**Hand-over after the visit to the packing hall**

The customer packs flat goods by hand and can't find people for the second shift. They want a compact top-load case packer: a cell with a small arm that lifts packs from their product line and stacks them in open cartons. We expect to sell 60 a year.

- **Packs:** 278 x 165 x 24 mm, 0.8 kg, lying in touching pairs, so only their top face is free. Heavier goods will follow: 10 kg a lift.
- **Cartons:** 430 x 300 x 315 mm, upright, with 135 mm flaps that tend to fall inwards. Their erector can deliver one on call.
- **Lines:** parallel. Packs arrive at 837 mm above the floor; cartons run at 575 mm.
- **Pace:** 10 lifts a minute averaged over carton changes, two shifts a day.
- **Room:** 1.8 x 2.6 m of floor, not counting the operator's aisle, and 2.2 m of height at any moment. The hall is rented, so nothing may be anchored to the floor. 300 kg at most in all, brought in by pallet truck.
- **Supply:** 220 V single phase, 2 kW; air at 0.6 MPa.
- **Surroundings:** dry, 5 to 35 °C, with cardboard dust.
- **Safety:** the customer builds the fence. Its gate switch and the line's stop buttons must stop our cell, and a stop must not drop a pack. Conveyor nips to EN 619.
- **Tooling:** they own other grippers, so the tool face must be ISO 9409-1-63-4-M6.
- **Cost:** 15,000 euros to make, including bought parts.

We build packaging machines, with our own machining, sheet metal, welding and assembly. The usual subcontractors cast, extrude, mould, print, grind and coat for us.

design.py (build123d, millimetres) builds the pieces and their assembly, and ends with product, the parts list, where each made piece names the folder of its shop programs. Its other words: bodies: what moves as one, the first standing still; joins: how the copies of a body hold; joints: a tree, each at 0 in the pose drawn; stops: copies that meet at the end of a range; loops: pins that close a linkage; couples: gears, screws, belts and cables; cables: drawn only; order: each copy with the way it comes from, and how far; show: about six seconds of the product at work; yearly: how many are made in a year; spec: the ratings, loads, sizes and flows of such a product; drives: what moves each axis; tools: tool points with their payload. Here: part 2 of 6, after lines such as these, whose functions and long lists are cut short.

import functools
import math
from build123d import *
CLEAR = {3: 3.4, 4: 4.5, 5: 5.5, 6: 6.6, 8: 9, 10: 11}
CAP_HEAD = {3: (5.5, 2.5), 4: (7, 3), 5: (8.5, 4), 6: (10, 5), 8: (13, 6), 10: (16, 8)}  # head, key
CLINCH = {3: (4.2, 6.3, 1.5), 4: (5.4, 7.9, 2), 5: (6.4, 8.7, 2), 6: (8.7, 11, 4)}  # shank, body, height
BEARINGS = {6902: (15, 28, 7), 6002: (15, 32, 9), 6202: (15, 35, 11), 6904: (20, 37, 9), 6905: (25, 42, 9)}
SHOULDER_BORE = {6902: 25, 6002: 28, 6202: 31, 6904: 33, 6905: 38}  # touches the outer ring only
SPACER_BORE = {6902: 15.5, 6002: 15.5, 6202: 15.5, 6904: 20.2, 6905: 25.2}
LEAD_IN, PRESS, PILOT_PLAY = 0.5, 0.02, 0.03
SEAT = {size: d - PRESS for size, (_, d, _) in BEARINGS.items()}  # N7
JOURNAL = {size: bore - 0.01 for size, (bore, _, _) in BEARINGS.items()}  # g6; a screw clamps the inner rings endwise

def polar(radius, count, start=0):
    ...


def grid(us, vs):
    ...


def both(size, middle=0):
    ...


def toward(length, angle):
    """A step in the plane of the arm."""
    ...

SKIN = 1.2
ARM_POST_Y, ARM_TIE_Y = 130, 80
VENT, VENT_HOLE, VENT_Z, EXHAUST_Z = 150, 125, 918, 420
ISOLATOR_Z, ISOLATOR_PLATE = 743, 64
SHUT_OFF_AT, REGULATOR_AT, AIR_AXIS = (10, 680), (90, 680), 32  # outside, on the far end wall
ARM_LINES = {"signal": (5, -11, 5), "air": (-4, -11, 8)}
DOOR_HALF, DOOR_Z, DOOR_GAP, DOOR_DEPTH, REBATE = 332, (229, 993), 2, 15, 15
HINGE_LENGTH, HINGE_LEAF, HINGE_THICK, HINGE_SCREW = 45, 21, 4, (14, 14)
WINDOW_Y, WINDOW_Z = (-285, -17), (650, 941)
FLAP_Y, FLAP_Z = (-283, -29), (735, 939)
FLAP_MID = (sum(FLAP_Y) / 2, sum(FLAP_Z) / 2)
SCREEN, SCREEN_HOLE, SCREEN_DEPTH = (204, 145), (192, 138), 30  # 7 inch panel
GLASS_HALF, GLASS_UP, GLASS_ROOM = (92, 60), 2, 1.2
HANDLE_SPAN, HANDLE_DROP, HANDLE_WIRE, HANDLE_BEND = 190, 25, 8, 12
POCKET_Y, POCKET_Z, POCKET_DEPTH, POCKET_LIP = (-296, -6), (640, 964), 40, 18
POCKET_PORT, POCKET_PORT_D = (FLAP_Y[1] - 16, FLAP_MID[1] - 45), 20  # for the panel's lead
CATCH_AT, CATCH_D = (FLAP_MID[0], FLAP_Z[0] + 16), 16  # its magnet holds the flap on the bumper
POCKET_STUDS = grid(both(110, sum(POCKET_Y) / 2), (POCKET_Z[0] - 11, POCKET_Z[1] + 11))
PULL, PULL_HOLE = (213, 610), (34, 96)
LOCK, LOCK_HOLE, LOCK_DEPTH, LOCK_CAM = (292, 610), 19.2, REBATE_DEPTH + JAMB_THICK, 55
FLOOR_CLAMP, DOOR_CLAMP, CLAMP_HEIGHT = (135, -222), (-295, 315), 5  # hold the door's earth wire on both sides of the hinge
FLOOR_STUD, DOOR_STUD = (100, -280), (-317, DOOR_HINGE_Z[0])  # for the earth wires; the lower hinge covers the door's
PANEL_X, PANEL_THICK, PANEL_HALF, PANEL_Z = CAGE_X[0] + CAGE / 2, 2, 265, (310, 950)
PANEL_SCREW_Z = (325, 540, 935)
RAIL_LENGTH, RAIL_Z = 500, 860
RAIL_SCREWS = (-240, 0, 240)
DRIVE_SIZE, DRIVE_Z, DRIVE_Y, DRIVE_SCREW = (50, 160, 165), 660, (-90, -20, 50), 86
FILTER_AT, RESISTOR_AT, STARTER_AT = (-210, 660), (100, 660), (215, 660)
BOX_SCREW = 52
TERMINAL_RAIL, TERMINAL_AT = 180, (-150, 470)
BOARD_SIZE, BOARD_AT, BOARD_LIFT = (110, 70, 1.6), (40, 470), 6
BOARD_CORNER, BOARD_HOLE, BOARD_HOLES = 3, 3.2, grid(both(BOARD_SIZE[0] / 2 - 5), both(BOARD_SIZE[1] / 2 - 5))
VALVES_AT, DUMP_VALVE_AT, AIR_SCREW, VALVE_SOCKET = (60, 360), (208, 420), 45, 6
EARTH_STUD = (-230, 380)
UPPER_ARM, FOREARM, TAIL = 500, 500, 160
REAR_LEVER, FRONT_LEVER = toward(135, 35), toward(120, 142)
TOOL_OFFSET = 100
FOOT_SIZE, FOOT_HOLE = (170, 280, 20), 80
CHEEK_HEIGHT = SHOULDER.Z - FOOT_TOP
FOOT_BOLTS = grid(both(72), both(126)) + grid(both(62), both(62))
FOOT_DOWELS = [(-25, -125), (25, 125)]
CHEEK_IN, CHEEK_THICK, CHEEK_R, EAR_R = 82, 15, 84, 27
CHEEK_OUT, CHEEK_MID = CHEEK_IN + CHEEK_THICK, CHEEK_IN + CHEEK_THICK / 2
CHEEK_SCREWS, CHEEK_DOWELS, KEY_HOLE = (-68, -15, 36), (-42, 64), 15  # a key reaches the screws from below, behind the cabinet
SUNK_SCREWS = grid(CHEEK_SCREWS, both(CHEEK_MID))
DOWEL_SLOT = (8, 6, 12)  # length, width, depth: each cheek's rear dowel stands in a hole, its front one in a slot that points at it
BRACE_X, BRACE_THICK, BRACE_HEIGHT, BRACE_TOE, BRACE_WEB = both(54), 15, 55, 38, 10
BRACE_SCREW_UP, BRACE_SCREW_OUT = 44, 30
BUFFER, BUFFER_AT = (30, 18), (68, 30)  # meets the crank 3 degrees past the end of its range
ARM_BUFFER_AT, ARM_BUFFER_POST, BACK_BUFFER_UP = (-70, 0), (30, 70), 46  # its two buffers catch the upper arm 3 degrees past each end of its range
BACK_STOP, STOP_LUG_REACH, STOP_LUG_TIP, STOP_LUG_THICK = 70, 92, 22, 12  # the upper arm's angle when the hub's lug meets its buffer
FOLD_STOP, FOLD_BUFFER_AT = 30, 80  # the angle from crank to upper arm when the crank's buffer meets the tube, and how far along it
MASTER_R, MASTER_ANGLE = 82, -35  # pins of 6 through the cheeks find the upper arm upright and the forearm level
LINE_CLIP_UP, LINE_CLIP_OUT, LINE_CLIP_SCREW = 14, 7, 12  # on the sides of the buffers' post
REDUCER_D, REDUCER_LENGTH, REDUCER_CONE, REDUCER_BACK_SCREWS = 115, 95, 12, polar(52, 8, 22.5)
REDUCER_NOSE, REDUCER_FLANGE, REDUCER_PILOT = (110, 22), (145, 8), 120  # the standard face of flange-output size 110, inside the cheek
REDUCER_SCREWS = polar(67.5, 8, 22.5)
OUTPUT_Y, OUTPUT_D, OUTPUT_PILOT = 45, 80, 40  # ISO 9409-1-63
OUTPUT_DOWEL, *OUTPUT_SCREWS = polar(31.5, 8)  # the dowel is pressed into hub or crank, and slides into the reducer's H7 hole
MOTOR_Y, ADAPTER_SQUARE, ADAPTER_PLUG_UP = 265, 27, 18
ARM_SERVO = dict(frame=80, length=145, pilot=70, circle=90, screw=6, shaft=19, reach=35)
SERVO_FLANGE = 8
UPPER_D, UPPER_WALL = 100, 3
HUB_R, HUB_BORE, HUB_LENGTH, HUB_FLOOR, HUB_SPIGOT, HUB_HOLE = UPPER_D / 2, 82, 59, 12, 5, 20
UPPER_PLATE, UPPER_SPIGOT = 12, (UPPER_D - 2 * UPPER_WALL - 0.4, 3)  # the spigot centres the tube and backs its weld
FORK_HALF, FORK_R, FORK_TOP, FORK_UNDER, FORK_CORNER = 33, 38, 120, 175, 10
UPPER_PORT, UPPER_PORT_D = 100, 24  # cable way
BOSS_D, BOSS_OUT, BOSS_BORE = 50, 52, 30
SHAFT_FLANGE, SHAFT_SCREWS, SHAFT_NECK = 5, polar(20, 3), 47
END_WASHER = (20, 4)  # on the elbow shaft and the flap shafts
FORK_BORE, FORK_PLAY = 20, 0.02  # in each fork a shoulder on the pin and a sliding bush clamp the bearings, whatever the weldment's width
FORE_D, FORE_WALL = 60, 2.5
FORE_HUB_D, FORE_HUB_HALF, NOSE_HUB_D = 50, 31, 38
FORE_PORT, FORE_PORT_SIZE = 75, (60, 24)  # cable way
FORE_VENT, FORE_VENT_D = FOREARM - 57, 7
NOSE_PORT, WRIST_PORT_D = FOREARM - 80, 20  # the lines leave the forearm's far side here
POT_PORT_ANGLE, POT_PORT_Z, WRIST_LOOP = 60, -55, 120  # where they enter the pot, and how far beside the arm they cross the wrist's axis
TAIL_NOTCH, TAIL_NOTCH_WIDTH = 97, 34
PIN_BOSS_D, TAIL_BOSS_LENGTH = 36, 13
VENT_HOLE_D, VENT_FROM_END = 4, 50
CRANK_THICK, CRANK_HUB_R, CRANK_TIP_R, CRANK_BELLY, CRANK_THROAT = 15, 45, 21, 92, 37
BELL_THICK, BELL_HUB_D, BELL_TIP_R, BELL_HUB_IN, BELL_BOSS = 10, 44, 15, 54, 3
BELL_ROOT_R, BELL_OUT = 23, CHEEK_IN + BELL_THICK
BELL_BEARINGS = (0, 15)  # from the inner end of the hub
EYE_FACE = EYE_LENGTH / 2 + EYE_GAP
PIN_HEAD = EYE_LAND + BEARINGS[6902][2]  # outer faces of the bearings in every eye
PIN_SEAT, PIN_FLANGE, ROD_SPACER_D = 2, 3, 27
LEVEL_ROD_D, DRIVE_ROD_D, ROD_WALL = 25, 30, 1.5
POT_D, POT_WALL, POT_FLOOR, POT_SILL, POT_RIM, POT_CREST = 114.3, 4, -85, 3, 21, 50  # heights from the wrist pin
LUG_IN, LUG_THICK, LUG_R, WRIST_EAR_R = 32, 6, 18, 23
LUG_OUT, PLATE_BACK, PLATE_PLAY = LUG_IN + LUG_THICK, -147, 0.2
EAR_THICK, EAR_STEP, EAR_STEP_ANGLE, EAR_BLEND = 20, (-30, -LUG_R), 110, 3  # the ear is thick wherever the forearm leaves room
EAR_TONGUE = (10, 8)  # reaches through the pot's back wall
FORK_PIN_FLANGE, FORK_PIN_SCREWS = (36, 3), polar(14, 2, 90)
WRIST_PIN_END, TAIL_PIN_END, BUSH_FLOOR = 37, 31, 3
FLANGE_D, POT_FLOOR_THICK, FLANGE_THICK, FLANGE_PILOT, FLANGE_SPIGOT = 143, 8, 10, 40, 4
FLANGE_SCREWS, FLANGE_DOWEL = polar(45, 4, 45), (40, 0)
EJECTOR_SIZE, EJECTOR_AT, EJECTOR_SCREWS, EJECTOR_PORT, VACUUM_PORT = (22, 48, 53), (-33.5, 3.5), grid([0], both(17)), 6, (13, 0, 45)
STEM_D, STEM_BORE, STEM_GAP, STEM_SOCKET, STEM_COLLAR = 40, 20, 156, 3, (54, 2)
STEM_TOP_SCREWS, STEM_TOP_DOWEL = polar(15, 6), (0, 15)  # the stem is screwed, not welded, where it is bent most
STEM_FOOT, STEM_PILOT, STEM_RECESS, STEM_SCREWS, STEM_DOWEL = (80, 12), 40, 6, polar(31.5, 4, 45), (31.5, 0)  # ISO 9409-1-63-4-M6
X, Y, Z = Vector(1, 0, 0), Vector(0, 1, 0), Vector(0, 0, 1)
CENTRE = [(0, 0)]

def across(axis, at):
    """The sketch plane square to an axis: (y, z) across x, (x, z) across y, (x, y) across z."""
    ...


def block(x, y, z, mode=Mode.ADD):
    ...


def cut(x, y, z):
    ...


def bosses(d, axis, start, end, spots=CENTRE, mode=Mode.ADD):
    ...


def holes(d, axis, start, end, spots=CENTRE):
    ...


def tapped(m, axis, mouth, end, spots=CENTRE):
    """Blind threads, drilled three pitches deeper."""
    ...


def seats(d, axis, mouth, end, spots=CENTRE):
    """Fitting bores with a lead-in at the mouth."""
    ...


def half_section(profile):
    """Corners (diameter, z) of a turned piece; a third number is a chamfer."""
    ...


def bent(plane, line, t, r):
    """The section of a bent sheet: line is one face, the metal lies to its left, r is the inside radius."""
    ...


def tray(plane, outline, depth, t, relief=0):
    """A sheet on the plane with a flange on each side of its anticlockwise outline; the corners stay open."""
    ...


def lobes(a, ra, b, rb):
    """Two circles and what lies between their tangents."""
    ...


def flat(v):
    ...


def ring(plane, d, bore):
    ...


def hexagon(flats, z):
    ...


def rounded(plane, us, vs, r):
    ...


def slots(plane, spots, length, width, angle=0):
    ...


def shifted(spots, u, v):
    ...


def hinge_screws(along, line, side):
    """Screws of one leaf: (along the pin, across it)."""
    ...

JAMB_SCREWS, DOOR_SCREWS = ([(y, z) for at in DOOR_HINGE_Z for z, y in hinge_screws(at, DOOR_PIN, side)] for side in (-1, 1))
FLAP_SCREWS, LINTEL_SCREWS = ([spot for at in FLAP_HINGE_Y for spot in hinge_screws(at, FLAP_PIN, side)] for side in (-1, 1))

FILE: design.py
# ================================================================ door, from its outer face
INWARD = Plane((0, 0, 0), x_dir=(0, -1, 0), z_dir=(-1, 0, 0))


def outline_from_inside(ys, zs):
    return [(-ys[1], zs[0]), (-ys[0], zs[0]), (-ys[0], zs[1]), (-ys[1], zs[1])]


def make_door():
    with BuildPart() as door:
        tray(INWARD, outline_from_inside(both(DOOR_HALF - DOOR_GAP), (DOOR_Z[0] + DOOR_GAP, DOOR_Z[1] - DOOR_GAP)), DOOR_DEPTH, SKIN)
        cut((-SKIN, 0), WINDOW_Y, WINDOW_Z)
        cut((-SKIN, 0), both(PULL_HOLE[0] / 2, PULL[0]), both(PULL_HOLE[1] / 2, PULL[1]))
        holes(LOCK_HOLE, "x", -SKIN, 0, [LOCK])
        holes(CLINCH[4][0], "x", -SKIN, 0, DOOR_SCREWS + LINTEL_SCREWS)
        holes(4, "x", -SKIN, 0, POCKET_STUDS)
        holes(6, "x", -SKIN, 0, [DOOR_STUD])
    return door.part


def make_screen_flap():
    with BuildPart() as flap:
        tray(INWARD, outline_from_inside(FLAP_Y, FLAP_Z), DOOR_DEPTH, SKIN)
        cut((-SKIN, 0), both(SCREEN_HOLE[0] / 2, FLAP_MID[0]), both(SCREEN_HOLE[1] / 2, FLAP_MID[1]))
        holes(CLINCH[4][0], "x", -SKIN, 0, FLAP_SCREWS)
    return flap.part


def make_screen_pocket():
    """Closes the cabinet behind the window."""
    floor, (y0, y1), (z0, z1) = -SKIN - POCKET_DEPTH, POCKET_Y, POCKET_Z
    with BuildPart() as pocket:
        hat = [(-2 * SKIN, z1 + POCKET_LIP), (-2 * SKIN, z1), (floor, z1), (floor, z0), (-2 * SKIN, z0), (-2 * SKIN, z0 - POCKET_LIP)]
        extrude(bent(across("y", y0 + 2 * SKIN), hat, SKIN, SKIN), y1 - y0 - 4 * SKIN, dir=Y)
        sides = [(-2 * SKIN, y1), (floor, y1), (floor, y0), (-2 * SKIN, y0)]
        extrude(bent(across("z", z0 + 2 * SKIN), sides, SKIN, SKIN), z1 - z0 - 4 * SKIN, dir=Z)
        holes(CLEAR[4], "x", -2 * SKIN, -SKIN, POCKET_STUDS)
        holes(POCKET_PORT_D, "x", floor, floor + SKIN, [POCKET_PORT])
        holes(CLEAR[4], "x", floor, floor + SKIN, [CATCH_AT])
    return pocket.part


def make_screen_bumper():
    """Takes the push of a finger on the touch panel."""
    with BuildPart() as bumper:
        revolve(half_section([(0, 0), (20, 0), (16.8, SCREEN_DEPTH - POCKET_DEPTH), (0, SCREEN_DEPTH - POCKET_DEPTH)]), Axis.Z)
    return bumper.part


def make_screen_catch():
    length = POCKET_DEPTH - SKIN
    with BuildPart() as catch:
        revolve(half_section([(4, 0), (12, 0, 0.5), (12, length - 8), (CATCH_D, length - 8), (CATCH_D, length, 0.3), (0, length), (0, 10), (4, 10)]), Axis.Z)
    return catch.part


def make_handle():
    with BuildPart() as handle:
        with BuildLine(Plane.YZ):
            FilletPolyline((-HANDLE_SPAN / 2, 0), (-HANDLE_SPAN / 2, -HANDLE_DROP), (HANDLE_SPAN / 2, -HANDLE_DROP), (HANDLE_SPAN / 2, 0), radius=HANDLE_BEND)
        with BuildSketch(), Locations((0, -HANDLE_SPAN / 2)):
            Circle(HANDLE_WIRE / 2)
        sweep()
    return handle.part


def make_hinge_leaf(side):
    """Pin along x, leaves on z = 0; the fixed leaf (side -1) has the pin and the outer knuckles."""
    third = HINGE_LENGTH / 6
    with BuildPart() as leaf:
        extrude(rounded(Plane.XY, both(HINGE_LENGTH / 2), (side * (HINGE_THICK + 0.5), side * HINGE_LEAF), 3), HINGE_THICK)
        for span in ([both(third - 0.1)] if side > 0 else [(-3 * third, -third), (third, 3 * third)]):
            bosses(2 * HINGE_THICK, "x", *span, [(0, HINGE_THICK)])
            block(span, (0, side * 10), (0, HINGE_THICK))
        bosses(4 + 0.1 * (side > 0), "x", -third, third, [(0, HINGE_THICK)], Mode.SUBTRACT if side > 0 else Mode.ADD)
        with Locations(across("z", HINGE_THICK)), Locations(*hinge_screws(0, 0, side)):
            CounterSinkHole(CLEAR[4] / 2, 4.5, HINGE_THICK, 90)
    return leaf.part


# ================================================================ panel parts; the wall's outer face is z = 0
def barbs(w, h):
    """Catches behind the wall, at the top and bottom of a cut-out."""
    for y in both(h / 2 - 0.2):
        block(both(w / 8), both(0.7, y), (-SKIN - 3, -SKIN))


def make_touch_panel():
    with BuildPart() as panel:
        extrude(rounded(Plane.XY, both(SCREEN[0] / 2), both(SCREEN[1] / 2), 4), 6)
        block(both(SCREEN_HOLE[0] / 2 - 0.3), both(SCREEN_HOLE[1] / 2 - 0.3), (-SCREEN_DEPTH, 0))
        barbs(*SCREEN_HOLE)
        cut(both(GLASS_HALF[0] + GLASS_ROOM), both(GLASS_HALF[1] + GLASS_ROOM, GLASS_UP), (5, 6))
    return panel.part


def make_touch_glass():
    with BuildPart() as glass:
        block(both(GLASS_HALF[0]), both(GLASS_HALF[1], GLASS_UP), (5, 6))
    return glass.part


def make_door_pull():
    w, h = PULL_HOLE
    with BuildPart() as pull:
        extrude(rounded(Plane.XY, both(w / 2 + 2), both(h / 2 + 2), 1), 1)
        block(both(w / 2 - 0.3), both(h / 2 - 0.3), (-18, 0))
        barbs(w, h)
        cut(both(w / 2 - 2), both(h / 2 - 2), (-16, 1))
    return pull.part


def make_lock_body():
    with BuildPart() as body:
        revolve(half_section([(12.2, -LOCK_DEPTH), (19, -LOCK_DEPTH), (19, 0), (28, 0), (28, 2), (22, 5), (12.2, 5)]), Axis.Z)
    return body.part


def make_lock_plug():
    with BuildPart() as plug:
        bosses(12, "z", -LOCK_DEPTH - 0.1, 5)
        block(both(4), both(4), (-LOCK_DEPTH - 3, 0))
        holes(5, "z", -LOCK_DEPTH - 3, 6 - LOCK_DEPTH)
        cut(both(1), both(4), (0, 5))
    return plug.part


def make_lock_cam():
    """Its bevel draws the door onto the seal."""
    face = -LOCK_DEPTH - 0.1
    with BuildPart() as cam:
        extrude(slots(across("z", face), [(LOCK_CAM / 2 - 5, 0)], LOCK_CAM + 10, 20), -3)
        top = cam.faces().sort_by(Axis.Z)[-1]
        chamfer(top.edges(), 7, 2.2, reference=top)
        bosses(20, "z", face - 3, face)
        cut(both(4.05), both(4.05), (-LOCK_DEPTH - 4, -LOCK_DEPTH))
    return cam.part


def make_vent(depth):
    louvres, pitch = 11, 12.5
    with BuildPart() as vent:
        extrude(rounded(Plane.XY, both(VENT / 2), both(VENT / 2), 4), 9)
        chamfer(vent.faces().sort_by(Axis.Z)[-1].edges(), 3)
        block(both(VENT_HOLE / 2 - 0.3), both(VENT_HOLE / 2 - 0.3), (-depth, 0))
        barbs(VENT_HOLE, VENT_HOLE)
        with BuildSketch(Plane.YZ):
            with GridLocations(pitch, 1, louvres, 1):
                Polygon((-5, 9), (2, 9), (8, 2), (1, 2), align=None)
        extrude(amount=VENT / 2 - 5, both=True, mode=Mode.SUBTRACT)
        holes(VENT_HOLE - 10, "z", -depth, 2.5)
        if depth > 30:
            bosses(45, "z", -depth, 25 - depth)
            block(both(VENT_HOLE / 2 - 2), both(4), (-depth, 3 - depth))
    return vent.part


def make_isolator_plate():
    with BuildPart() as plate:
        extrude(rounded(Plane.XY, both(ISOLATOR_PLATE / 2), both(ISOLATOR_PLATE / 2), 5), 6)
        bosses(22, "z", -14, 0)
        holes(8.2, "z", -14, 6)
    return plate.part


def make_isolator_knob():
    with BuildPart() as knob:
        revolve(half_section([(0, -14), (8, -14), (8, 6.1), (50, 6.1), (50, 16, 3), (0, 16)]), Axis.Z)
        extrude(rounded(across("z", 15), both(5), both(24), 4), 22)
    return knob.part


def make_switch_block(size, depth):
    with BuildPart() as switch:
        extrude(rounded(across("z", -SKIN), both(size / 2), both(size / 2), 3), -depth)
        holes(22, "z", -SKIN, -15)
    return switch.part


def make_push_button():
    with BuildPart() as button:
        revolve(half_section([(0, -14), (22, -14), (22, 0), (25, 0), (25, 1.5, 0.8), (19, 1.5), (19, 1), (0, 1)]), Axis.Z)
    return button.part


def make_release_button():
    """A collar keeps it from being pressed by chance."""
    with BuildPart() as button:
        revolve(half_section([(0, -14), (22, -14), (22, 0), (30, 0), (30, 16, 1), (24, 16), (24, 8), (0, 8)]), Axis.Z)
    return button.part


def make_stop_button():
    with BuildPart() as button:
        revolve(half_section([(0, -14), (22, -14), (22, 0), (30, 0), (30, 12), (22, 12), (22, 20), (40, 20), (40, 32, 5), (0, 32)]), Axis.Z)
    return button.part


def make_gland():
    with BuildPart() as gland:
        revolve(half_section([(10, -8), (16, -8), (16, 0), (15.2, 0), (15.2, 5.5), (21, 5.5), (21, 25, 3), (10, 25)]), Axis.Z)
        extrude(hexagon(19, 0), 3.5)
        holes(10, "z", -8, 25)
    return gland.part


def make_bulkhead():
    with BuildPart() as fitting:
        extrude(hexagon(19, 0), 14)
        bosses(16, "z", -16, 0)
        holes(8.2, "z", -16, 14)
    return fitting.part


def make_socket():
    """IEC 61076-2-101, with its leads moulded in."""
    with BuildPart() as socket:
        extrude(hexagon(19, 0), 3.5)
        bosses(16, "z", -12, 0)
        bosses(15, "z", 3.5, 14)
        holes(12, "z", 5, 14)
        bosses(8, "z", 5, 13)
    return socket.part


def make_grommet(d, leads):
    """Split, so that it closes round leads with their plugs on; it seals and grips each."""
    with BuildPart() as grommet:
        revolve(half_section([(0, 0), (0, 3), (d + 8, 3, 1), (d + 8, 0), (d, 0), (d, -SKIN), (d + 1.4, -SKIN), (d - 2, -5), (d - 8, -5), (d - 8, 0)]), Axis.Z)
        for y, z, size in leads:
            holes(size, "z", 0, 3, [(y, -z)])
    return grommet.part


def make_cable_clamp():
    with BuildPart() as clamp:
        extrude(rounded(Plane.XY, both(9.5), both(9.5), 2), 2)
        bosses(8, "x", -4, 4, [(0, CLAMP_HEIGHT)])
        holes(4, "x", -4, 4, [(0, CLAMP_HEIGHT)])
    return clamp.part


# ================================================================ switchgear; the backplate's face is z = 0
BOX_SPOTS = [FILTER_AT, RESISTOR_AT, STARTER_AT]
GEAR_SCREWS = ([(y, DRIVE_Z + dz) for y in DRIVE_Y for dz in both(DRIVE_SCREW)] + [(y, z + dz) for y, z in BOX_SPOTS for dz in both(BOX_SCREW)]
               + [(y + dy, z) for y, z in (VALVES_AT, DUMP_VALVE_AT) for dy in both(AIR_SCREW)])
DIN_SCREWS = [(y, RAIL_Z) for y in RAIL_SCREWS] + [(y, TERMINAL_AT[1]) for y in both(TERMINAL_RAIL / 2 - 10, TERMINAL_AT[0])]
PANEL_SCREWS = grid(both(ARM_POST_Y), PANEL_SCREW_Z)


def make_backplate():
    with BuildPart() as plate:
        extrude(rounded(Plane.XY, both(PANEL_HALF), PANEL_Z, 5), -PANEL_THICK)
        holes(CLEAR[5], "z", -PANEL_THICK, 0, PANEL_SCREWS)
        holes(CLINCH[4][0], "z", -PANEL_THICK, 0, GEAR_SCREWS + DIN_SCREWS)
        holes(4.2, "z", -PANEL_THICK, 0, shifted(BOARD_HOLES, *BOARD_AT))
        holes(6, "z", -PANEL_THICK, 0, [EARTH_STUD])
    return plate.part


def make_din_rail(length, screws):
    """IEC 60715 top hat, 35 x 7.5."""
    with BuildPart() as rail:
        extrude(bent(Plane.YZ, [(-17.5, 6.5), (-13.5, 6.5), (-13.5, 0), (13.5, 0), (13.5, 6.5), (17.5, 6.5)], 1, 0.5), length / 2, both=True)
        holes(CLEAR[4], "z", 0, 1, [(x, 0) for x in screws])
    return rail.part


def make_module(width, height, depth):
    with BuildPart() as module:
        block(both(width / 2), both(height / 2), (4, depth - 20))
        block(both(width / 2), both(min(23, height / 2 - 8)), (depth - 20, depth))
        cut(both(width / 2), both(17.5), (6.5, 7.5))
        cut(both(width / 2), both(16.9), (4, 6.5))
        count = max(int(width // 12), 2)
        holes(5, "z", depth - 25, depth - 20, grid([width * ((k + 0.5) / count - 0.5) for k in range(count)], both(height / 2 - 5)))
    return module.part


def ears(width, reach):
    """A foot plate with a screw at each end, along y."""
    extrude(rounded(Plane.XY, both(width / 2), both(reach + 6), 3), 3)
    holes(CLEAR[4], "z", 0, 3, [(0, y) for y in both(reach)])


def make_servo_drive():
    w, h, depth = DRIVE_SIZE
    with BuildPart() as drive:
        ears(w, DRIVE_SCREW)
        block(both(w / 2), both(h / 2), (3, depth))
        for z in range(15, 110, 12):
            cut((w / 2 - 14, w / 2), both(h / 2), (z, z + 8))  # heat sink
        for y, size in ((45, 40), (0, 30), (-45, 40)):
            block((-18, 4), both(size / 2, y), (depth, depth + 10))  # plugs for supply, bus and motor
    return drive.part


def make_gear_box(width, depth):
    with BuildPart() as box:
        ears(width, BOX_SCREW)
        extrude(rounded(across("z", 3), both(width / 2), both(BOX_SCREW - 8), 3), depth - 3)
    return box.part


def make_valve_island():
    with BuildPart() as island:
        ears(50, AIR_SCREW)
        block(both(25), both(AIR_SCREW - 8), (3, 28))
        for y in (-24, 0, 24):
            block((-22, 40), both(9, y), (28, 55))
        extrude(rounded(across("z", 55), both(5, 30), both(15), 2), VALVE_SOCKET)  # D-sub socket
    return island.part


def make_regulator():
    with BuildPart() as unit:
        ears(30, AIR_SCREW)
        block(both(20), both(25), (3, 55))
        bosses(36, "x", -95, -20, [(0, AIR_AXIS)])  # bowl
        bosses(8, "x", -107, -95, [(0, AIR_AXIS)])  # drain
        bosses(32, "x", 20, 62, [(0, AIR_AXIS)])  # knob
        bosses(36, "z", 55, 70)  # gauge
    return unit.part


def make_shut_off():
    with BuildPart() as valve:
        ears(40, AIR_SCREW)
        block(both(20), both(22), (3, 55))
        bosses(34, "z", 55, 68)
        block(both(17), both(4), (68, 80))
        holes(7, "y", -4, 4, [(8, 74)])  # for a padlock
    return valve.part


def make_dump_valve():
    with BuildPart() as valve:
        ears(30, AIR_SCREW)
        block(both(20), both(25), (3, 55))
        block((20, 62), both(15), (12, 48))  # solenoid and pressure switch
        bosses(16, "x", -55, -20, [(0, AIR_AXIS)])  # silencer
    return valve.part


def make_board():
    with BuildPart() as board:
        extrude(rounded(Plane.XY, both(BOARD_SIZE[0] / 2), both(BOARD_SIZE[1] / 2), BOARD_CORNER), BOARD_SIZE[2])
        holes(BOARD_HOLE, "z", 0, BOARD_SIZE[2], BOARD_HOLES)
    return board.part


# ================================================================ shoulder bracket, about the shoulder axis
BRACE_FEET = grid(BRACE_X, both(CHEEK_OUT + BRACE_SCREW_OUT))
BRACE_HEADS = [(x, BRACE_SCREW_UP - CHEEK_HEIGHT) for x in BRACE_X]
DOWEL_HOLES, DOWEL_SLOTS = (grid([x], both(CHEEK_MID)) for x in CHEEK_DOWELS)


def make_bracket_foot():
    w, length, thick = FOOT_SIZE
    slot_length, pin, depth = DOWEL_SLOT
    with BuildPart() as foot:
        extrude(rounded(Plane.XY, both(w / 2), both(length / 2), 6), -thick)
        extrude(slots(Plane.XY, DOWEL_SLOTS, slot_length, pin), -depth, mode=Mode.SUBTRACT)
        chamfer([edge for mouth in foot.faces().sort_by(Axis.Z)[-1].inner_wires() for edge in mouth.edges()], LEAD_IN)
        holes(FOOT_HOLE, "z", 0, -thick)
        holes(CLEAR[10], "z", 0, -thick, FOOT_BOLTS)
        holes(18, "z", 0, -11, FOOT_BOLTS)
        holes(CLEAR[8], "z", 0, -thick, SUNK_SCREWS)
        holes(KEY_HOLE, "z", -thick, 9 - thick, SUNK_SCREWS)
        seats(pin, "z", 0, -depth, DOWEL_HOLES)
        seats(8, "z", -thick, 0, FOOT_DOWELS)
        holes(6, "z", 0, -thick, BRACE_FEET)
        holes(8, "z", 0, -thick, [BUFFER_AT])
    return foot.part


def pin_seat(face, back, spot):
    """Takes a rod's hollow pin and its screw, along y."""
    holes(8, "y", face, back, [spot])
    holes(BEARINGS[6902][0], "y", face, face + math.copysign(PIN_SEAT, back - face), [spot])


def cheek_holes(inside, outside, master):
    seats(REDUCER_PILOT, "y", inside, outside)
    seats(6, "y", outside, inside, polar(MASTER_R, 1, master))
    holes(5, "y", inside, outside, REDUCER_SCREWS)
    holes(6, "y", inside, outside, BRACE_HEADS)
    middle = (inside + outside) / 2
    tapped(8, "z", -CHEEK_HEIGHT, 17 - CHEEK_HEIGHT, [(x, middle) for x in CHEEK_SCREWS])
    seats(6 - PRESS, "z", -CHEEK_HEIGHT, 12 - CHEEK_HEIGHT, [(x, middle) for x in CHEEK_DOWELS])


def make_near_cheek():
    with BuildPart() as cheek:
        with BuildSketch(Plane.XZ) as outline:
            add(lobes((0, 0), CHEEK_R, flat(REAR_LEVER), EAR_R))
            Rectangle(2 * CHEEK_R, CHEEK_HEIGHT, align=(Align.CENTER, Align.MAX))
            fillet(outline.vertices().sort_by_distance((CHEEK_R, -20))[0], 50)
        extrude(amount=CHEEK_THICK, dir=-Y)
        cheek_holes(0, -CHEEK_THICK, -90)
        pin_seat(0, -CHEEK_THICK, flat(REAR_LEVER))
    return cheek.part


def make_far_cheek():
    with BuildPart() as cheek:
        with BuildSketch(Plane.XZ):
            Circle(CHEEK_R)
            Rectangle(2 * CHEEK_R, CHEEK_HEIGHT, align=(Align.CENTER, Align.MAX))
        extrude(amount=CHEEK_THICK, dir=Y)
        cheek_holes(0, CHEEK_THICK, MASTER_ANGLE)
    return cheek.part


def make_brace():
    with BuildPart() as brace:
        with BuildSketch(Plane.YZ) as outline:
            Polygon((0, 0), (BRACE_TOE, 0), (BRACE_TOE, BRACE_WEB), (2 * BRACE_WEB, BRACE_WEB), (BRACE_WEB, BRACE_SCREW_UP - 9), (BRACE_WEB, BRACE_HEIGHT), (0, BRACE_HEIGHT), align=None)
            fillet(outline.vertices().sort_by_distance((2 * BRACE_WEB, BRACE_WEB))[0], 3)
        extrude(amount=BRACE_THICK / 2, both=True)
        holes(CLEAR[6], "y", 0, BRACE_WEB, [(0, BRACE_SCREW_UP)])
        holes(CLEAR[6], "z", 0, BRACE_WEB, [(0, BRACE_SCREW_OUT)])
    return brace.part


def make_buffer():
    with BuildPart() as buffer:
        revolve(half_section([(0, -12), (8, -12), (8, 0), (BUFFER[0], 0), (BUFFER[0], BUFFER[1], 3), (0, BUFFER[1])]), Axis.Z)
    return buffer.part


def make_buffer_post():
    size, height = ARM_BUFFER_POST
    with BuildPart() as post:
        block(both(size / 2), both(size / 2), (0, height))
        tapped(8, "z", height, height - 14)
        tapped(8, "x", size / 2, size / 2 - 14, [(0, BACK_BUFFER_UP)])
        for side in (-1, 1):
            tapped(4, "y", side * size / 2, side * (size / 2 - 10), [(0, LINE_CLIP_UP + LINE_CLIP_SCREW)])
    return post.part


def make_line_clip(d):
    """The line runs along x; the tab lies on z = 0, with its screw toward +y."""
    with BuildPart() as clip:
        block(both(5), (0, LINE_CLIP_SCREW + 5), (0, 1.5))
        block(both(5), both(2), (0, LINE_CLIP_OUT))
        bosses(d + 3, "x", -5, 5, [(0, LINE_CLIP_OUT)])
        holes(d, "x", -5, 5, [(0, LINE_CLIP_OUT)])
        holes(CLEAR[4], "z", 0, 1.5, [(0, LINE_CLIP_SCREW)])
    return clip.part


def make_standoff(m, flats, length):
    with BuildPart() as post:
        extrude(hexagon(flats, 0), length)
        bosses(m, "z", -10, 0)
        holes(m, "z", length, length - 15)
    return post.part


# ================================================================ servos and reducers; z runs from the output toward the motor
def make_servo_case(frame, length, pilot, circle, screw, shaft, reach):
    corners, half = polar(circle / 2, 4, 45), frame / 2
    with BuildPart() as case:
        with BuildSketch() as outline:
            Rectangle(frame, frame)
            chamfer(outline.vertices(), 3)
        extrude(amount=length)
        with BuildSketch(across("z", SERVO_FLANGE)):
            with Locations(*polar(circle / 2 + 4, 4, 45)):
                RectangleRounded(2 * screw + 6, 2 * screw + 6, screw - 1)
        extrude(amount=length, mode=Mode.SUBTRACT)
        bosses(pilot, "z", -3, 0)
        holes(CLEAR[screw], "z", 0, SERVO_FLANGE, corners)
        extrude(rounded(across("y", half), both(12), both(14, 0.55 * length), 3), 17, dir=Y)  # power and brake plug
        bosses(13, "z", 0.55 * length - 26, 0.55 * length, [(0, half + 9)])
        extrude(rounded(across("y", half), both(11), both(11, length - 16), 3), 13, dir=Y)  # encoder plug
        bosses(10, "z", length - 38, length - 16, [(0, half + 7)])
        with BuildSketch(across("z", length - 30)):  # seam of the encoder's cover
            Rectangle(frame, frame)
            Rectangle(frame - 1, frame - 1, mode=Mode.SUBTRACT)
        extrude(amount=0.6, mode=Mode.SUBTRACT)
        holes(shaft + 0.2, "z", -3, length - 30)
        holes(0.55 * frame + 1, "z", 15, length - 55)
    return case.part


def make_servo_rotor(frame, length, pilot, circle, screw, shaft, reach):
    with BuildPart() as rotor:
        bosses(shaft, "z", -reach, length - 30.2)
        bosses(0.55 * frame, "z", 15.2, length - 55.2)
        block(both(shaft / 6), (0, shaft / 2 + 2), (-reach, -8))  # DIN 6885 key
    return rotor.part


def keyed_bore(shaft, start, end):
    holes(shaft, "z", start, end)
    cut(both(shaft / 6), (0, shaft / 2 + 2.2), (start, end))


REDUCER_SEAT, REDUCER_FACE = CHEEK_IN - OUTPUT_Y, CHEEK_OUT - OUTPUT_Y
REDUCER_BACK = REDUCER_FACE + REDUCER_LENGTH
ADAPTER_Z, MOTOR_Z = REDUCER_BACK + REDUCER_CONE, MOTOR_Y - OUTPUT_Y


def make_reducer_housing():
    (nose_d, nose), (flange_d, flange), seat, seam = REDUCER_NOSE, REDUCER_FLANGE, REDUCER_SEAT, REDUCER_BACK - 16
    front, pilot = seat - flange - nose, REDUCER_PILOT - PILOT_PLAY
    with BuildPart() as housing:
        revolve(half_section([
            (OUTPUT_D + 0.2, front), (nose_d, front, 1), (nose_d, seat - flange), (flange_d, seat - flange, LEAD_IN), (flange_d, seat), (pilot, seat), (pilot, REDUCER_FACE, 1),
            (REDUCER_D, REDUCER_FACE), (REDUCER_D, seam - 0.5), (REDUCER_D - 1, seam), (REDUCER_D, seam + 0.5), (REDUCER_D, REDUCER_BACK, 1), (94, REDUCER_BACK), (84, ADAPTER_Z),
            (36.2, ADAPTER_Z), (36.2, seam), (OUTPUT_D + 0.2, seam)]), Axis.Z)
        holes(CLEAR[5], "z", seat - flange, seat, REDUCER_SCREWS)
        bosses(CAP_HEAD[4][0], "z", REDUCER_BACK, REDUCER_BACK + 4, REDUCER_BACK_SCREWS)  # heads of the screws that close the gear case
        with BuildSketch(across("z", REDUCER_BACK + 4)), Locations(*REDUCER_BACK_SCREWS):
            RegularPolygon(CAP_HEAD[4][1] / 2, 6, major_radius=False)
        extrude(amount=-2.5, mode=Mode.SUBTRACT)
    return housing.part


def make_reducer_output():
    with BuildPart() as flange:
        revolve(half_section([(0, 6), (OUTPUT_PILOT, 6), (OUTPUT_PILOT, 0, LEAD_IN), (OUTPUT_D, 0, 1), (OUTPUT_D, REDUCER_BACK - 16.2), (0, REDUCER_BACK - 16.2)]), Axis.Z)
        holes(6, "z", 0, 14, OUTPUT_SCREWS)
        seats(6, "z", 0, 14, [OUTPUT_DOWEL])
    return flange.part


def make_reducer_input(start, motor, shaft, reach):
    with BuildPart() as sun:
        bosses(shaft + 17, "z", start, motor - 6)
        keyed_bore(shaft, motor - reach - 1, motor)
    return sun.part


def motor_seat(at, pilot, circle, screw, shaft, **_):
    holes(pilot, "z", at - 4, at)
    holes(screw, "z", at - 16, at, polar(circle / 2, 4, 45))


def make_motor_adapter():
    frame = ARM_SERVO["frame"]
    with BuildPart() as adapter:
        bosses(frame + 2, "z", ADAPTER_Z, MOTOR_Z - ADAPTER_SQUARE)
        with BuildSketch(across("z", MOTOR_Z)) as outline:
            Rectangle(frame, frame)
            chamfer(outline.vertices(), 3)
        extrude(amount=-ADAPTER_SQUARE)
        holes(36.2, "z", ADAPTER_Z, MOTOR_Z - 5.8)
        holes(28, "z", ADAPTER_Z, MOTOR_Z)
        motor_seat(MOTOR_Z, **ARM_SERVO)
        for side in (-1, 1):  # plugs over the clamp screw
            holes(17, "x", side * (frame / 2 - 4), side * frame / 2, [(ADAPTER_PLUG_UP, MOTOR_Z - ADAPTER_SQUARE / 2)])
    return adapter.part


# ================================================================ upper arm; x along it from the shoulder, +z is its underside
def make_arm_hub():
    """As wide as the tube where it meets the end plate, so that its sides lie in line with the tube's top and bottom."""
    pilot = OUTPUT_PILOT - PILOT_PLAY
    with BuildPart() as hub:
        with BuildSketch():
            Circle(HUB_R)
            Rectangle(HUB_R, 2 * HUB_R, align=(Align.MIN, Align.CENTER))
        extrude(amount=HUB_LENGTH)
        revolve(half_section([(0, -HUB_SPIGOT), (pilot, -HUB_SPIGOT, LEAD_IN), (pilot, 0), (0, 0)]), Axis.Z)
        seats(HUB_BORE, "z", HUB_LENGTH, HUB_FLOOR)
        holes(HUB_HOLE, "z", -HUB_SPIGOT, HUB_FLOOR)
        holes(CLEAR[6], "z", 0, HUB_FLOOR, OUTPUT_SCREWS)
        seats(6 - PRESS, "z", 0, HUB_FLOOR, [OUTPUT_DOWEL])
    return hub.part


STOP_FACE = ARM_BUFFER_AT[0] + ARM_BUFFER_POST[0] / 2 + BUFFER[1]


def make_stop_lug():
    """As it stands against its buffer."""
    with BuildPart() as lug:
        with BuildSketch(Plane.XZ):
            Polygon((STOP_FACE, 0), (STOP_FACE, -STOP_LUG_REACH), (STOP_FACE + STOP_LUG_TIP, -STOP_LUG_REACH), (HUB_R / 2, -0.7 * HUB_R), align=None)
            Circle(HUB_R, mode=Mode.SUBTRACT)
        extrude(amount=STOP_LUG_THICK / 2, both=True)
        seats(6, "y", -STOP_LUG_THICK / 2, STOP_LUG_THICK / 2, polar(MASTER_R, 1, BACK_STOP + 180))
    return lug.part


def make_arm_end_plate():
    d, top = UPPER_SPIGOT[0], UPPER_PLATE + UPPER_SPIGOT[1]
    with BuildPart() as plate:
        revolve(half_section([(0, 0), (UPPER_D, 0, LEAD_IN), (UPPER_D, UPPER_PLATE), (d, UPPER_PLATE), (d, top, LEAD_IN), (0, top)]), Axis.Z)
    return plate.part

def make_upper_tube():
    with BuildPart() as tube:
        extrude(ring(across("x", HUB_R + UPPER_PLATE), UPPER_D, UPPER_D - 2 * UPPER_WALL), UPPER_ARM + FORK_R - HUB_R - UPPER_PLATE)
        for depth, side in ((FORK_TOP, -1), (FORK_UNDER, 1)):
            extrude(rounded(Plane.XY, (UPPER_ARM - depth, UPPER_ARM + UPPER_D), both(FORK_HALF), FORK_CORNER), side * UPPER_D, mode=Mode.SUBTRACT)
        with BuildSketch(Plane.XZ), Locations((UPPER_ARM, 0)):
            Rectangle(UPPER_D, UPPER_D, align=(Align.MIN, Align.CENTER))
            Circle(FORK_R - 0.5, mode=Mode.SUBTRACT)
        extrude(amount=UPPER_D, both=True, mode=Mode.SUBTRACT)
        holes(BOSS_D + 0.2, "y", -UPPER_D, UPPER_D, [(UPPER_ARM, 0)])
        holes(UPPER_PORT_D, "z", 0, UPPER_D, [(UPPER_PORT, 0)])
    return tube.part


def make_elbow_boss():
    length, bore = BOSS_OUT - FORK_HALF, BOSS_BORE
    with BuildPart() as boss:
        revolve(half_section([(bore, 0, LEAD_IN), (BOSS_D, 0, LEAD_IN), (BOSS_D, length, LEAD_IN), (bore, length, LEAD_IN)]), Axis.Z)
        tapped(5, "z", length, length - 11, SHAFT_SCREWS)
    return boss.part


SHAFT_STEP = BOSS_OUT + BELL_HUB_IN
SHAFT_END = SHAFT_STEP + BELL_BEARINGS[1] + BEARINGS[6002][2]


def make_elbow_shaft():
    """z runs from the flange through the fork to the bell crank's journal; the shoulder passes through the far boss."""
    collar, big, small = BOSS_BORE - FORK_PLAY, JOURNAL[6905], JOURNAL[6002]
    shoulder, neck = BOSS_OUT - FORE_HUB_HALF, BOSS_OUT + SHAFT_NECK
    with BuildPart() as shaft:
        revolve(half_section([
            (0, -SHAFT_FLANGE), (BOSS_D, -SHAFT_FLANGE, LEAD_IN), (BOSS_D, 0), (collar, 0), (collar, shoulder, LEAD_IN), (big, shoulder), (big, neck, LEAD_IN), (small, neck),
            (small, SHAFT_END - 1, LEAD_IN), (0, SHAFT_END - 1)]), Axis.Z)
        holes(CLEAR[5], "z", -SHAFT_FLANGE, 0, SHAFT_SCREWS)
        tapped(6, "z", SHAFT_END, SHAFT_END - 14)
    return shaft.part


def make_end_washer(d=END_WASHER[0]):
    thick = END_WASHER[1]
    with BuildPart() as disc:
        revolve(half_section([(CLEAR[6], 0), (d, 0), (d, thick, LEAD_IN), (CLEAR[6], thick)]), Axis.Z)
    return disc.part


def make_elbow_bush():
    """Slides in the near boss, from the forearm's bearing to the bell crank's."""
    d, bore, small = BOSS_BORE - FORK_PLAY, BEARINGS[6905][0], SPACER_BORE[6002]
    floor, end = SHAFT_NECK + 1 - FORE_HUB_HALF, BELL_HUB_IN - FORE_HUB_HALF
    with BuildPart() as bush:
        revolve(half_section([(bore, 0, 0.3), (d, 0, LEAD_IN), (d, end - 2, LEAD_IN), (20, end - 2), (20, end), (small, end), (small, floor), (bore, floor)]), Axis.Z)
    return bush.part


# ================================================================ forearm; x along it from the elbow, +z is its underside
def make_fore_tube():
    r = FORE_D / 2
    with BuildPart() as tube:
        extrude(ring(across("x", -TAIL - r), FORE_D, FORE_D - 2 * FORE_WALL), TAIL + FOREARM + FORE_D)
        with BuildSketch(Plane.XZ), Locations((FOREARM, 0), Location((-TAIL, 0), 180)):
            Rectangle(FORE_D, 2 * FORE_D, align=(Align.MIN, Align.CENTER))
            Circle(r - 0.5, mode=Mode.SUBTRACT)
        extrude(amount=FORE_D, both=True, mode=Mode.SUBTRACT)
        for d, x in ((PIN_BOSS_D, -TAIL), (FORE_HUB_D, 0), (NOSE_HUB_D, FOREARM)):
            holes(d + 0.2, "y", -r, r, [(x, 0)])
        extrude(rounded(Plane.XY, (-TAIL - FORE_D, TAIL_NOTCH - TAIL), both(TAIL_NOTCH_WIDTH / 2), 10), r, mode=Mode.SUBTRACT)
        extrude(slots(Plane.XY, [(FORE_PORT, 0)], *FORE_PORT_SIZE), r, mode=Mode.SUBTRACT)
        holes(FORE_VENT_D, "y", -r, 0, [(FORE_VENT, 0)])
        holes(WRIST_PORT_D, "y", 0, r, [(NOSE_PORT, 0)])
    return tube.part


def make_port_grommet():
    """Lines the edge of the forearm's cable port."""
    (length, width), bore = FORE_PORT_SIZE, FORE_D - 2 * FORE_WALL
    with BuildPart() as grommet:
        extrude(slots(Plane.XY, CENTRE, length + 4, width + 4), FORE_D)
        extrude(ring(Plane.YZ, FORE_D + 3, bore - 3), length, both=True, mode=Mode.INTERSECT)
        with BuildPart(mode=Mode.SUBTRACT):
            extrude(ring(Plane.YZ, FORE_D, bore), length, both=True)
            extrude(slots(Plane.XY, CENTRE, length, width), FORE_D, mode=Mode.SUBTRACT)
        extrude(slots(Plane.XY, CENTRE, length - 3, width - 3), FORE_D, mode=Mode.SUBTRACT)
    return grommet.part


def bearing_hub(d, size):
    """A barrel with a bearing seat at each end."""
    end, land, seat, bore = FORE_HUB_HALF, FORE_HUB_HALF - BEARINGS[size][2], SEAT[size], SHOULDER_BORE[size]
    inside = [(seat, end, LEAD_IN), (seat, land), (bore, land), (bore, -land), (seat, -land), (seat, -end, LEAD_IN)]
    revolve(half_section([(d, -end, LEAD_IN), (d, end, LEAD_IN), *inside]), Axis.Z)


def make_fore_hub():
    """Welded through the tube's wall, all round on both sides."""
    with BuildPart() as hub:
        bearing_hub(FORE_HUB_D, 6905)
    return hub.part


def make_nose_hub():
    with BuildPart() as hub:
        bearing_hub(NOSE_HUB_D, 6902)
    return hub.part


def make_tail_boss(screws=()):
    """The drive rod's eye lies between two of them; the far one takes the pin's flange."""
    with BuildPart() as boss:
        revolve(half_section([(0, 0), (PIN_BOSS_D, 0, LEAD_IN), (PIN_BOSS_D, TAIL_BOSS_LENGTH, 1), (0, TAIL_BOSS_LENGTH)]), Axis.Z)
        seats(FORK_BORE, "z", TAIL_BOSS_LENGTH, 0)
        if screws:
            holes(4, "z", 0, TAIL_BOSS_LENGTH, screws)
    return boss.part


# ================================================================ crank, bell crank and rods
FOLD_LAND = math.sqrt((UPPER_D / 2) ** 2 - (EYE_FACE + CRANK_THICK / 2 - BUFFER[0] / 2 + 3) ** 2) + BUFFER[1]
FOLD_SEAT = Plane(toward(FOLD_BUFFER_AT, FOLD_STOP) - toward(FOLD_LAND, FOLD_STOP + 90) + Y * CRANK_THICK / 2, x_dir=Y, z_dir=toward(1, FOLD_STOP + 90))


def make_crank():
    tip = Vector(TAIL, 0)
    outer, inner = (tip + Vector(CRANK_TIP_R, 0).rotate(Axis.Z, a) for a in (-10, 155))
    heel, neck = (Vector(CRANK_HUB_R, 0).rotate(Axis.Z, a) for a in (200, -25))
    with BuildPart() as crank:
        with BuildSketch(Plane.XZ) as outline:
            with BuildLine():
                ThreePointArc(outer, (TAIL / 2, -CRANK_BELLY), heel)
                ThreePointArc(heel, (0, CRANK_HUB_R), neck)
                ThreePointArc(neck, (TAIL / 2, -CRANK_THROAT), inner)
                ThreePointArc(inner, tip + (0, CRANK_TIP_R), outer)
            make_face()
            fillet(outline.vertices().sort_by_distance(neck)[0], 10)
            with Locations(Location(flat(FOLD_SEAT.origin), FOLD_STOP)):  # the buffer's land
                Rectangle(BUFFER[0], BUFFER[0], align=(Align.CENTER, Align.MAX))
        extrude(amount=CRANK_THICK, dir=Y)
        with Locations(FOLD_SEAT):
            Cylinder(4, 14, align=(Align.CENTER, Align.CENTER, Align.MAX), mode=Mode.SUBTRACT)
            Cylinder(3.4, 18, align=(Align.CENTER, Align.CENTER, Align.MAX), mode=Mode.SUBTRACT)
        seats(OUTPUT_PILOT, "y", CRANK_THICK, 0)
        holes(CLEAR[6], "y", 0, CRANK_THICK, OUTPUT_SCREWS)
        seats(6 - PRESS, "y", CRANK_THICK, 0, [OUTPUT_DOWEL])
        seats(6, "y", CRANK_THICK, 0, polar(MASTER_R, 1, MASTER_ANGLE))
        pin_seat(0, CRANK_THICK, (TAIL, 0))
    return crank.part


CRANK_SPACER = OUTPUT_Y - EYE_FACE - CRANK_THICK


def make_crank_spacer():
    pilot = OUTPUT_PILOT - PILOT_PLAY
    with BuildPart() as spacer:
        revolve(half_section([
            (20, -5), (pilot, -5, LEAD_IN), (pilot, 0), (OUTPUT_D, 0, LEAD_IN), (OUTPUT_D, CRANK_SPACER, LEAD_IN), (pilot, CRANK_SPACER), (pilot, CRANK_SPACER + 5, LEAD_IN), (20, CRANK_SPACER + 5)]), Axis.Z)
        holes(CLEAR[6], "z", 0, CRANK_SPACER, OUTPUT_SCREWS + [OUTPUT_DOWEL])
    return spacer.part


def make_bell_crank():
    with BuildPart() as plate:
        with BuildSketch(Plane.XZ) as outline:
            for lever in (REAR_LEVER, FRONT_LEVER):
                add(lobes((0, 0), BELL_ROOT_R, flat(lever), BELL_TIP_R))
            fillet(outline.vertices().sort_by_distance((0, BELL_HUB_D / 2))[0], 15)
        extrude(amount=BELL_THICK, dir=-Y)
        holes(BELL_HUB_D - 5.8, "y", 0, -BELL_THICK)
        for lever in (REAR_LEVER, FRONT_LEVER):
            pin_seat(0, -BELL_THICK, flat(lever))
    return plate.part


BELL_SEAT, BELL_LENGTH = CHEEK_IN - BELL_HUB_IN, BELL_OUT + BELL_BOSS - BELL_HUB_IN


def make_bell_hub():
    seat, width = SEAT[6002], BEARINGS[6002][2]
    bore, neck = SHOULDER_BORE[6002], BELL_HUB_D - 6
    with BuildPart() as hub:
        revolve(half_section([
            (seat, 0, LEAD_IN), (BELL_HUB_D, 0, LEAD_IN), (BELL_HUB_D, BELL_SEAT), (neck, BELL_SEAT), (neck, BELL_LENGTH, LEAD_IN), (seat, BELL_LENGTH, LEAD_IN),
            (seat, BELL_BEARINGS[1]), (bore, BELL_BEARINGS[1]), (bore, width), (seat, width)]), Axis.Z)
    return hub.part


def make_bell_cap():
    d = BEARINGS[6002][1] + 0.4  # its ribbed rubber rim is oversize, as a shaft seal's
    with BuildPart() as cap:
        revolve(half_section([(0, -1), (d - 2, -1), (d - 2, -7), (d, -7, LEAD_IN), (d, 0, LEAD_IN), (0, 0)]), Axis.Z)
    return cap.part


def make_rod_tube(d, length, eye):
    with BuildPart() as tube:
        extrude(ring(Plane.YZ, d, d - 2 * ROD_WALL), length)
        holes(eye, "y", -d, d, [(0, 0), (length, 0)])
        holes(VENT_HOLE_D, "y", -d, 0, [(VENT_FROM_END, 0)])
    return tube.part


def make_rod_eye(d, length, size):
    seat, bore, end, land = SEAT[size], SHOULDER_BORE[size], length / 2, PIN_HEAD - BEARINGS[size][2]
    with BuildPart() as eye:
        revolve(half_section([(d, -end, 1), (d, end, 1), (seat, end, LEAD_IN), (seat, land), (bore, land), (bore, -land), (seat, -land), (seat, -end, LEAD_IN)]), Axis.Z)
    return eye.part


def make_rod_pin():
    """Hollow; its screw clamps both inner rings and the spacers against the lever, and its head caps the eye."""
    d, tip, head = JOURNAL[6902], 0.2 - EYE_FACE - PIN_SEAT, PIN_HEAD + PIN_FLANGE
    with BuildPart() as pin:
        revolve(half_section([(8.5, tip), (d, tip, 0.3), (d, PIN_HEAD), (19, PIN_HEAD), (19, PIN_HEAD + 1), (ROD_SPACER_D, PIN_HEAD + 1), (ROD_SPACER_D, head, 0.3), (8.5, head)]), Axis.Z)
    return pin.part


def make_rod_spacer():
    """Its wide face carries the pin's bending to the lever; its step lies against the inner ring."""
    bore, length = BEARINGS[6902][0] + 0.05, EYE_FACE - PIN_HEAD
    with BuildPart() as spacer:
        revolve(half_section([(bore, 0, 0.3), (ROD_SPACER_D, 0, 0.3), (ROD_SPACER_D, length - 1), (19, length - 1), (19, length), (bore, length, 0.3)]), Axis.Z)
    return spacer.part


# ================================================================ wrist, about its pin
POT_PORT_WAY = X.rotate(Axis.Z, POT_PORT_ANGLE)
POT_PORT = Plane(POT_PORT_WAY * POT_D / 2 + Z * POT_PORT_Z, x_dir=-Z, z_dir=POT_PORT_WAY)


def make_wrist_pot():
    """The ear plate and the lug plate stand in slots through its front and back walls."""
    with BuildPart() as pot:
        extrude(ring(across("z", POT_FLOOR), POT_D, POT_D - 2 * POT_WALL), POT_CREST - POT_FLOOR)
        cut(both(POT_D), (-LUG_OUT, POT_D), (POT_RIM, POT_CREST))
        cut((0, POT_D), both(LUG_OUT), (POT_SILL, POT_RIM))
        for slot in ((-LUG_OUT, EAR_THICK + PLATE_PLAY - LUG_OUT), (LUG_IN - PLATE_PLAY, LUG_OUT)):
            cut(both(POT_D), slot, (-LUG_R, POT_RIM))
        with Locations(POT_PORT):
            Cylinder(WRIST_PORT_D / 2, 4 * POT_WALL, mode=Mode.SUBTRACT)
    return pot.part


def ear_outline():
    ear, back = Vector(flat(FRONT_LEVER)), PLATE_BACK - EAR_TONGUE[0]
    left, right = (ear + Vector(WRIST_EAR_R, 0).rotate(Axis.Z, a) for a in (140, 15))
    with BuildSketch(Plane.XZ, mode=Mode.PRIVATE) as outline:
        with BuildLine():
            Polyline(left, (PLATE_BACK, POT_CREST), (back, POT_RIM), (back, -LUG_R), (0, -LUG_R))
            ThreePointArc((0, -LUG_R), (LUG_R, 0), (0, LUG_R))
            RadiusArc((0, LUG_R), right, 76)
            ThreePointArc(right, ear + (0, WRIST_EAR_R), left)
        make_face()
    return outline.sketch


def make_ear_plate():
    """Ear and lug in one piece, with no weld near the rod's pin."""
    with BuildPart() as plate:
        extrude(ear_outline(), EAR_THICK, dir=Y)
        step = Plane((EAR_STEP[0], 0, EAR_STEP[1]), x_dir=toward(1, EAR_STEP_ANGLE - 90), z_dir=toward(1, EAR_STEP_ANGLE))
        extrude(rounded(step, (0, POT_D), (LUG_THICK, POT_D), EAR_BLEND), POT_D, both=True, mode=Mode.SUBTRACT)
        cut((PLATE_BACK - EAR_TONGUE[0], PLATE_BACK), (0, EAR_THICK - EAR_TONGUE[1]), (-LUG_R, POT_CREST))
        seats(FORK_BORE, "y", 0, LUG_THICK)
        pin_seat(0, EAR_THICK, flat(FRONT_LEVER))
    return plate.part


def make_lug_plate():
    with BuildPart() as plate:
        with BuildSketch(Plane.XZ):
            with BuildLine():
                Polyline((0, LUG_R), (-TOOL_OFFSET / 2, POT_RIM), (PLATE_BACK, POT_RIM), (PLATE_BACK, -LUG_R), (0, -LUG_R))
                ThreePointArc((0, -LUG_R), (LUG_R, 0), (0, LUG_R))
            make_face()
        extrude(amount=LUG_THICK, dir=Y)
        seats(FORK_BORE, "y", LUG_THICK, 0)
        holes(4, "y", 0, LUG_THICK, FORK_PIN_SCREWS)
    return plate.part


def make_fork_pin(outside, bearing, end, screw):
    """Its shoulder passes through the far cheek of the wrist or of the forearm's tail; the three sizes are from the fork's middle."""
    (flange, thick), collar, d = FORK_PIN_FLANGE, FORK_BORE - FORK_PLAY, JOURNAL[6902]
    shoulder, tip = outside - bearing, outside + end
    with BuildPart() as pin:
        revolve(half_section([(0, -thick), (flange, -thick, LEAD_IN), (flange, 0), (collar, 0), (collar, shoulder, LEAD_IN), (d, shoulder), (d, tip, LEAD_IN), (0, tip)]), Axis.Z)
        holes(CLEAR[4], "z", -thick, 0, FORK_PIN_SCREWS)
        tapped(screw, "z", tip, tip - 2 * screw - 1)
    return pin.part


def make_fork_bush(bearing, end, screw):
    """A cap on the pin's end that slides in the near cheek."""
    d, bore, floor = FORK_BORE - FORK_PLAY, BEARINGS[6902][0], end + 1 - bearing
    with BuildPart() as bush:
        revolve(half_section([(bore, 0, 0.3), (d, 0, LEAD_IN), (d, floor + BUSH_FLOOR, LEAD_IN), (CLEAR[screw], floor + BUSH_FLOOR), (CLEAR[screw], floor), (bore, floor)]), Axis.Z)
    return bush.part


def make_wrist_floor():
    with BuildPart() as floor:
        bosses(FLANGE_D, "z", 0, POT_FLOOR_THICK)
        seats(FLANGE_PILOT, "z", 0, POT_FLOOR_THICK)
        holes(6, "z", 0, POT_FLOOR_THICK, FLANGE_SCREWS)
        seats(6, "z", 0, POT_FLOOR_THICK, [FLANGE_DOWEL])
        holes(4, "z", 0, POT_FLOOR_THICK, shifted(EJECTOR_SCREWS, *EJECTOR_AT))
    return floor.part


def make_ejector():
    w, length, height = EJECTOR_SIZE
    with BuildPart() as ejector:
        extrude(rounded(Plane.XY, both(w / 2), both(length / 2), 2), height)
        holes(CLEAR[4], "z", 0, height, EJECTOR_SCREWS)
        bosses(14, "x", w / 2, VACUUM_PORT[0], [VACUUM_PORT[1:]])
        for y, _, size in ARM_LINES.values():  # M8 socket and push-in port
            bosses(size + 3, "z", height, height + EJECTOR_PORT, [(0, math.copysign(size / 2 + 1.6, y))])
    return ejector.part


# ================================================================ stem and suction head
def stem_flange(d, thick, pilot, collar=()):
    """The mating face is z = 0, the socket for the tube points to -z."""
    socket, floor = STEM_D + 0.2, STEM_SOCKET - thick
    outside = [(d, 0, LEAD_IN), (d, -thick, 1), *collar]
    revolve(half_section([*pilot, *outside, (socket, outside[-1][1], LEAD_IN), (socket, floor), (STEM_BORE, floor)]), Axis.Z)


def make_tool_flange():
    pilot = FLANGE_PILOT - PILOT_PLAY
    with BuildPart() as flange:
        stem_flange(FLANGE_D, FLANGE_THICK, [(STEM_BORE, FLANGE_SPIGOT), (pilot, FLANGE_SPIGOT, LEAD_IN), (pilot, 0)])
        holes(CLEAR[6], "z", -FLANGE_THICK, 0, FLANGE_SCREWS)
        seats(6 - PRESS, "z", 0, -FLANGE_THICK, [FLANGE_DOWEL])
        holes(CLEAR[5], "z", FLANGE_SPIGOT, -FLANGE_THICK, STEM_TOP_SCREWS)
        seats(4, "z", STEM_SOCKET - FLANGE_THICK, FLANGE_SPIGOT, [STEM_TOP_DOWEL])
    return flange.part


def make_stem_foot():
    (d, thick), (collar, rise) = STEM_FOOT, STEM_COLLAR
    with BuildPart() as flange:
        stem_flange(d, thick, [(STEM_BORE, -STEM_RECESS), (STEM_PILOT, -STEM_RECESS), (STEM_PILOT, 0, LEAD_IN)], [(collar, -thick), (collar - 2 * rise, -thick - rise)])
        holes(6, "z", -thick, 0, STEM_SCREWS)
        seats(6, "z", 0, -thick, [STEM_DOWEL])
    return flange.part
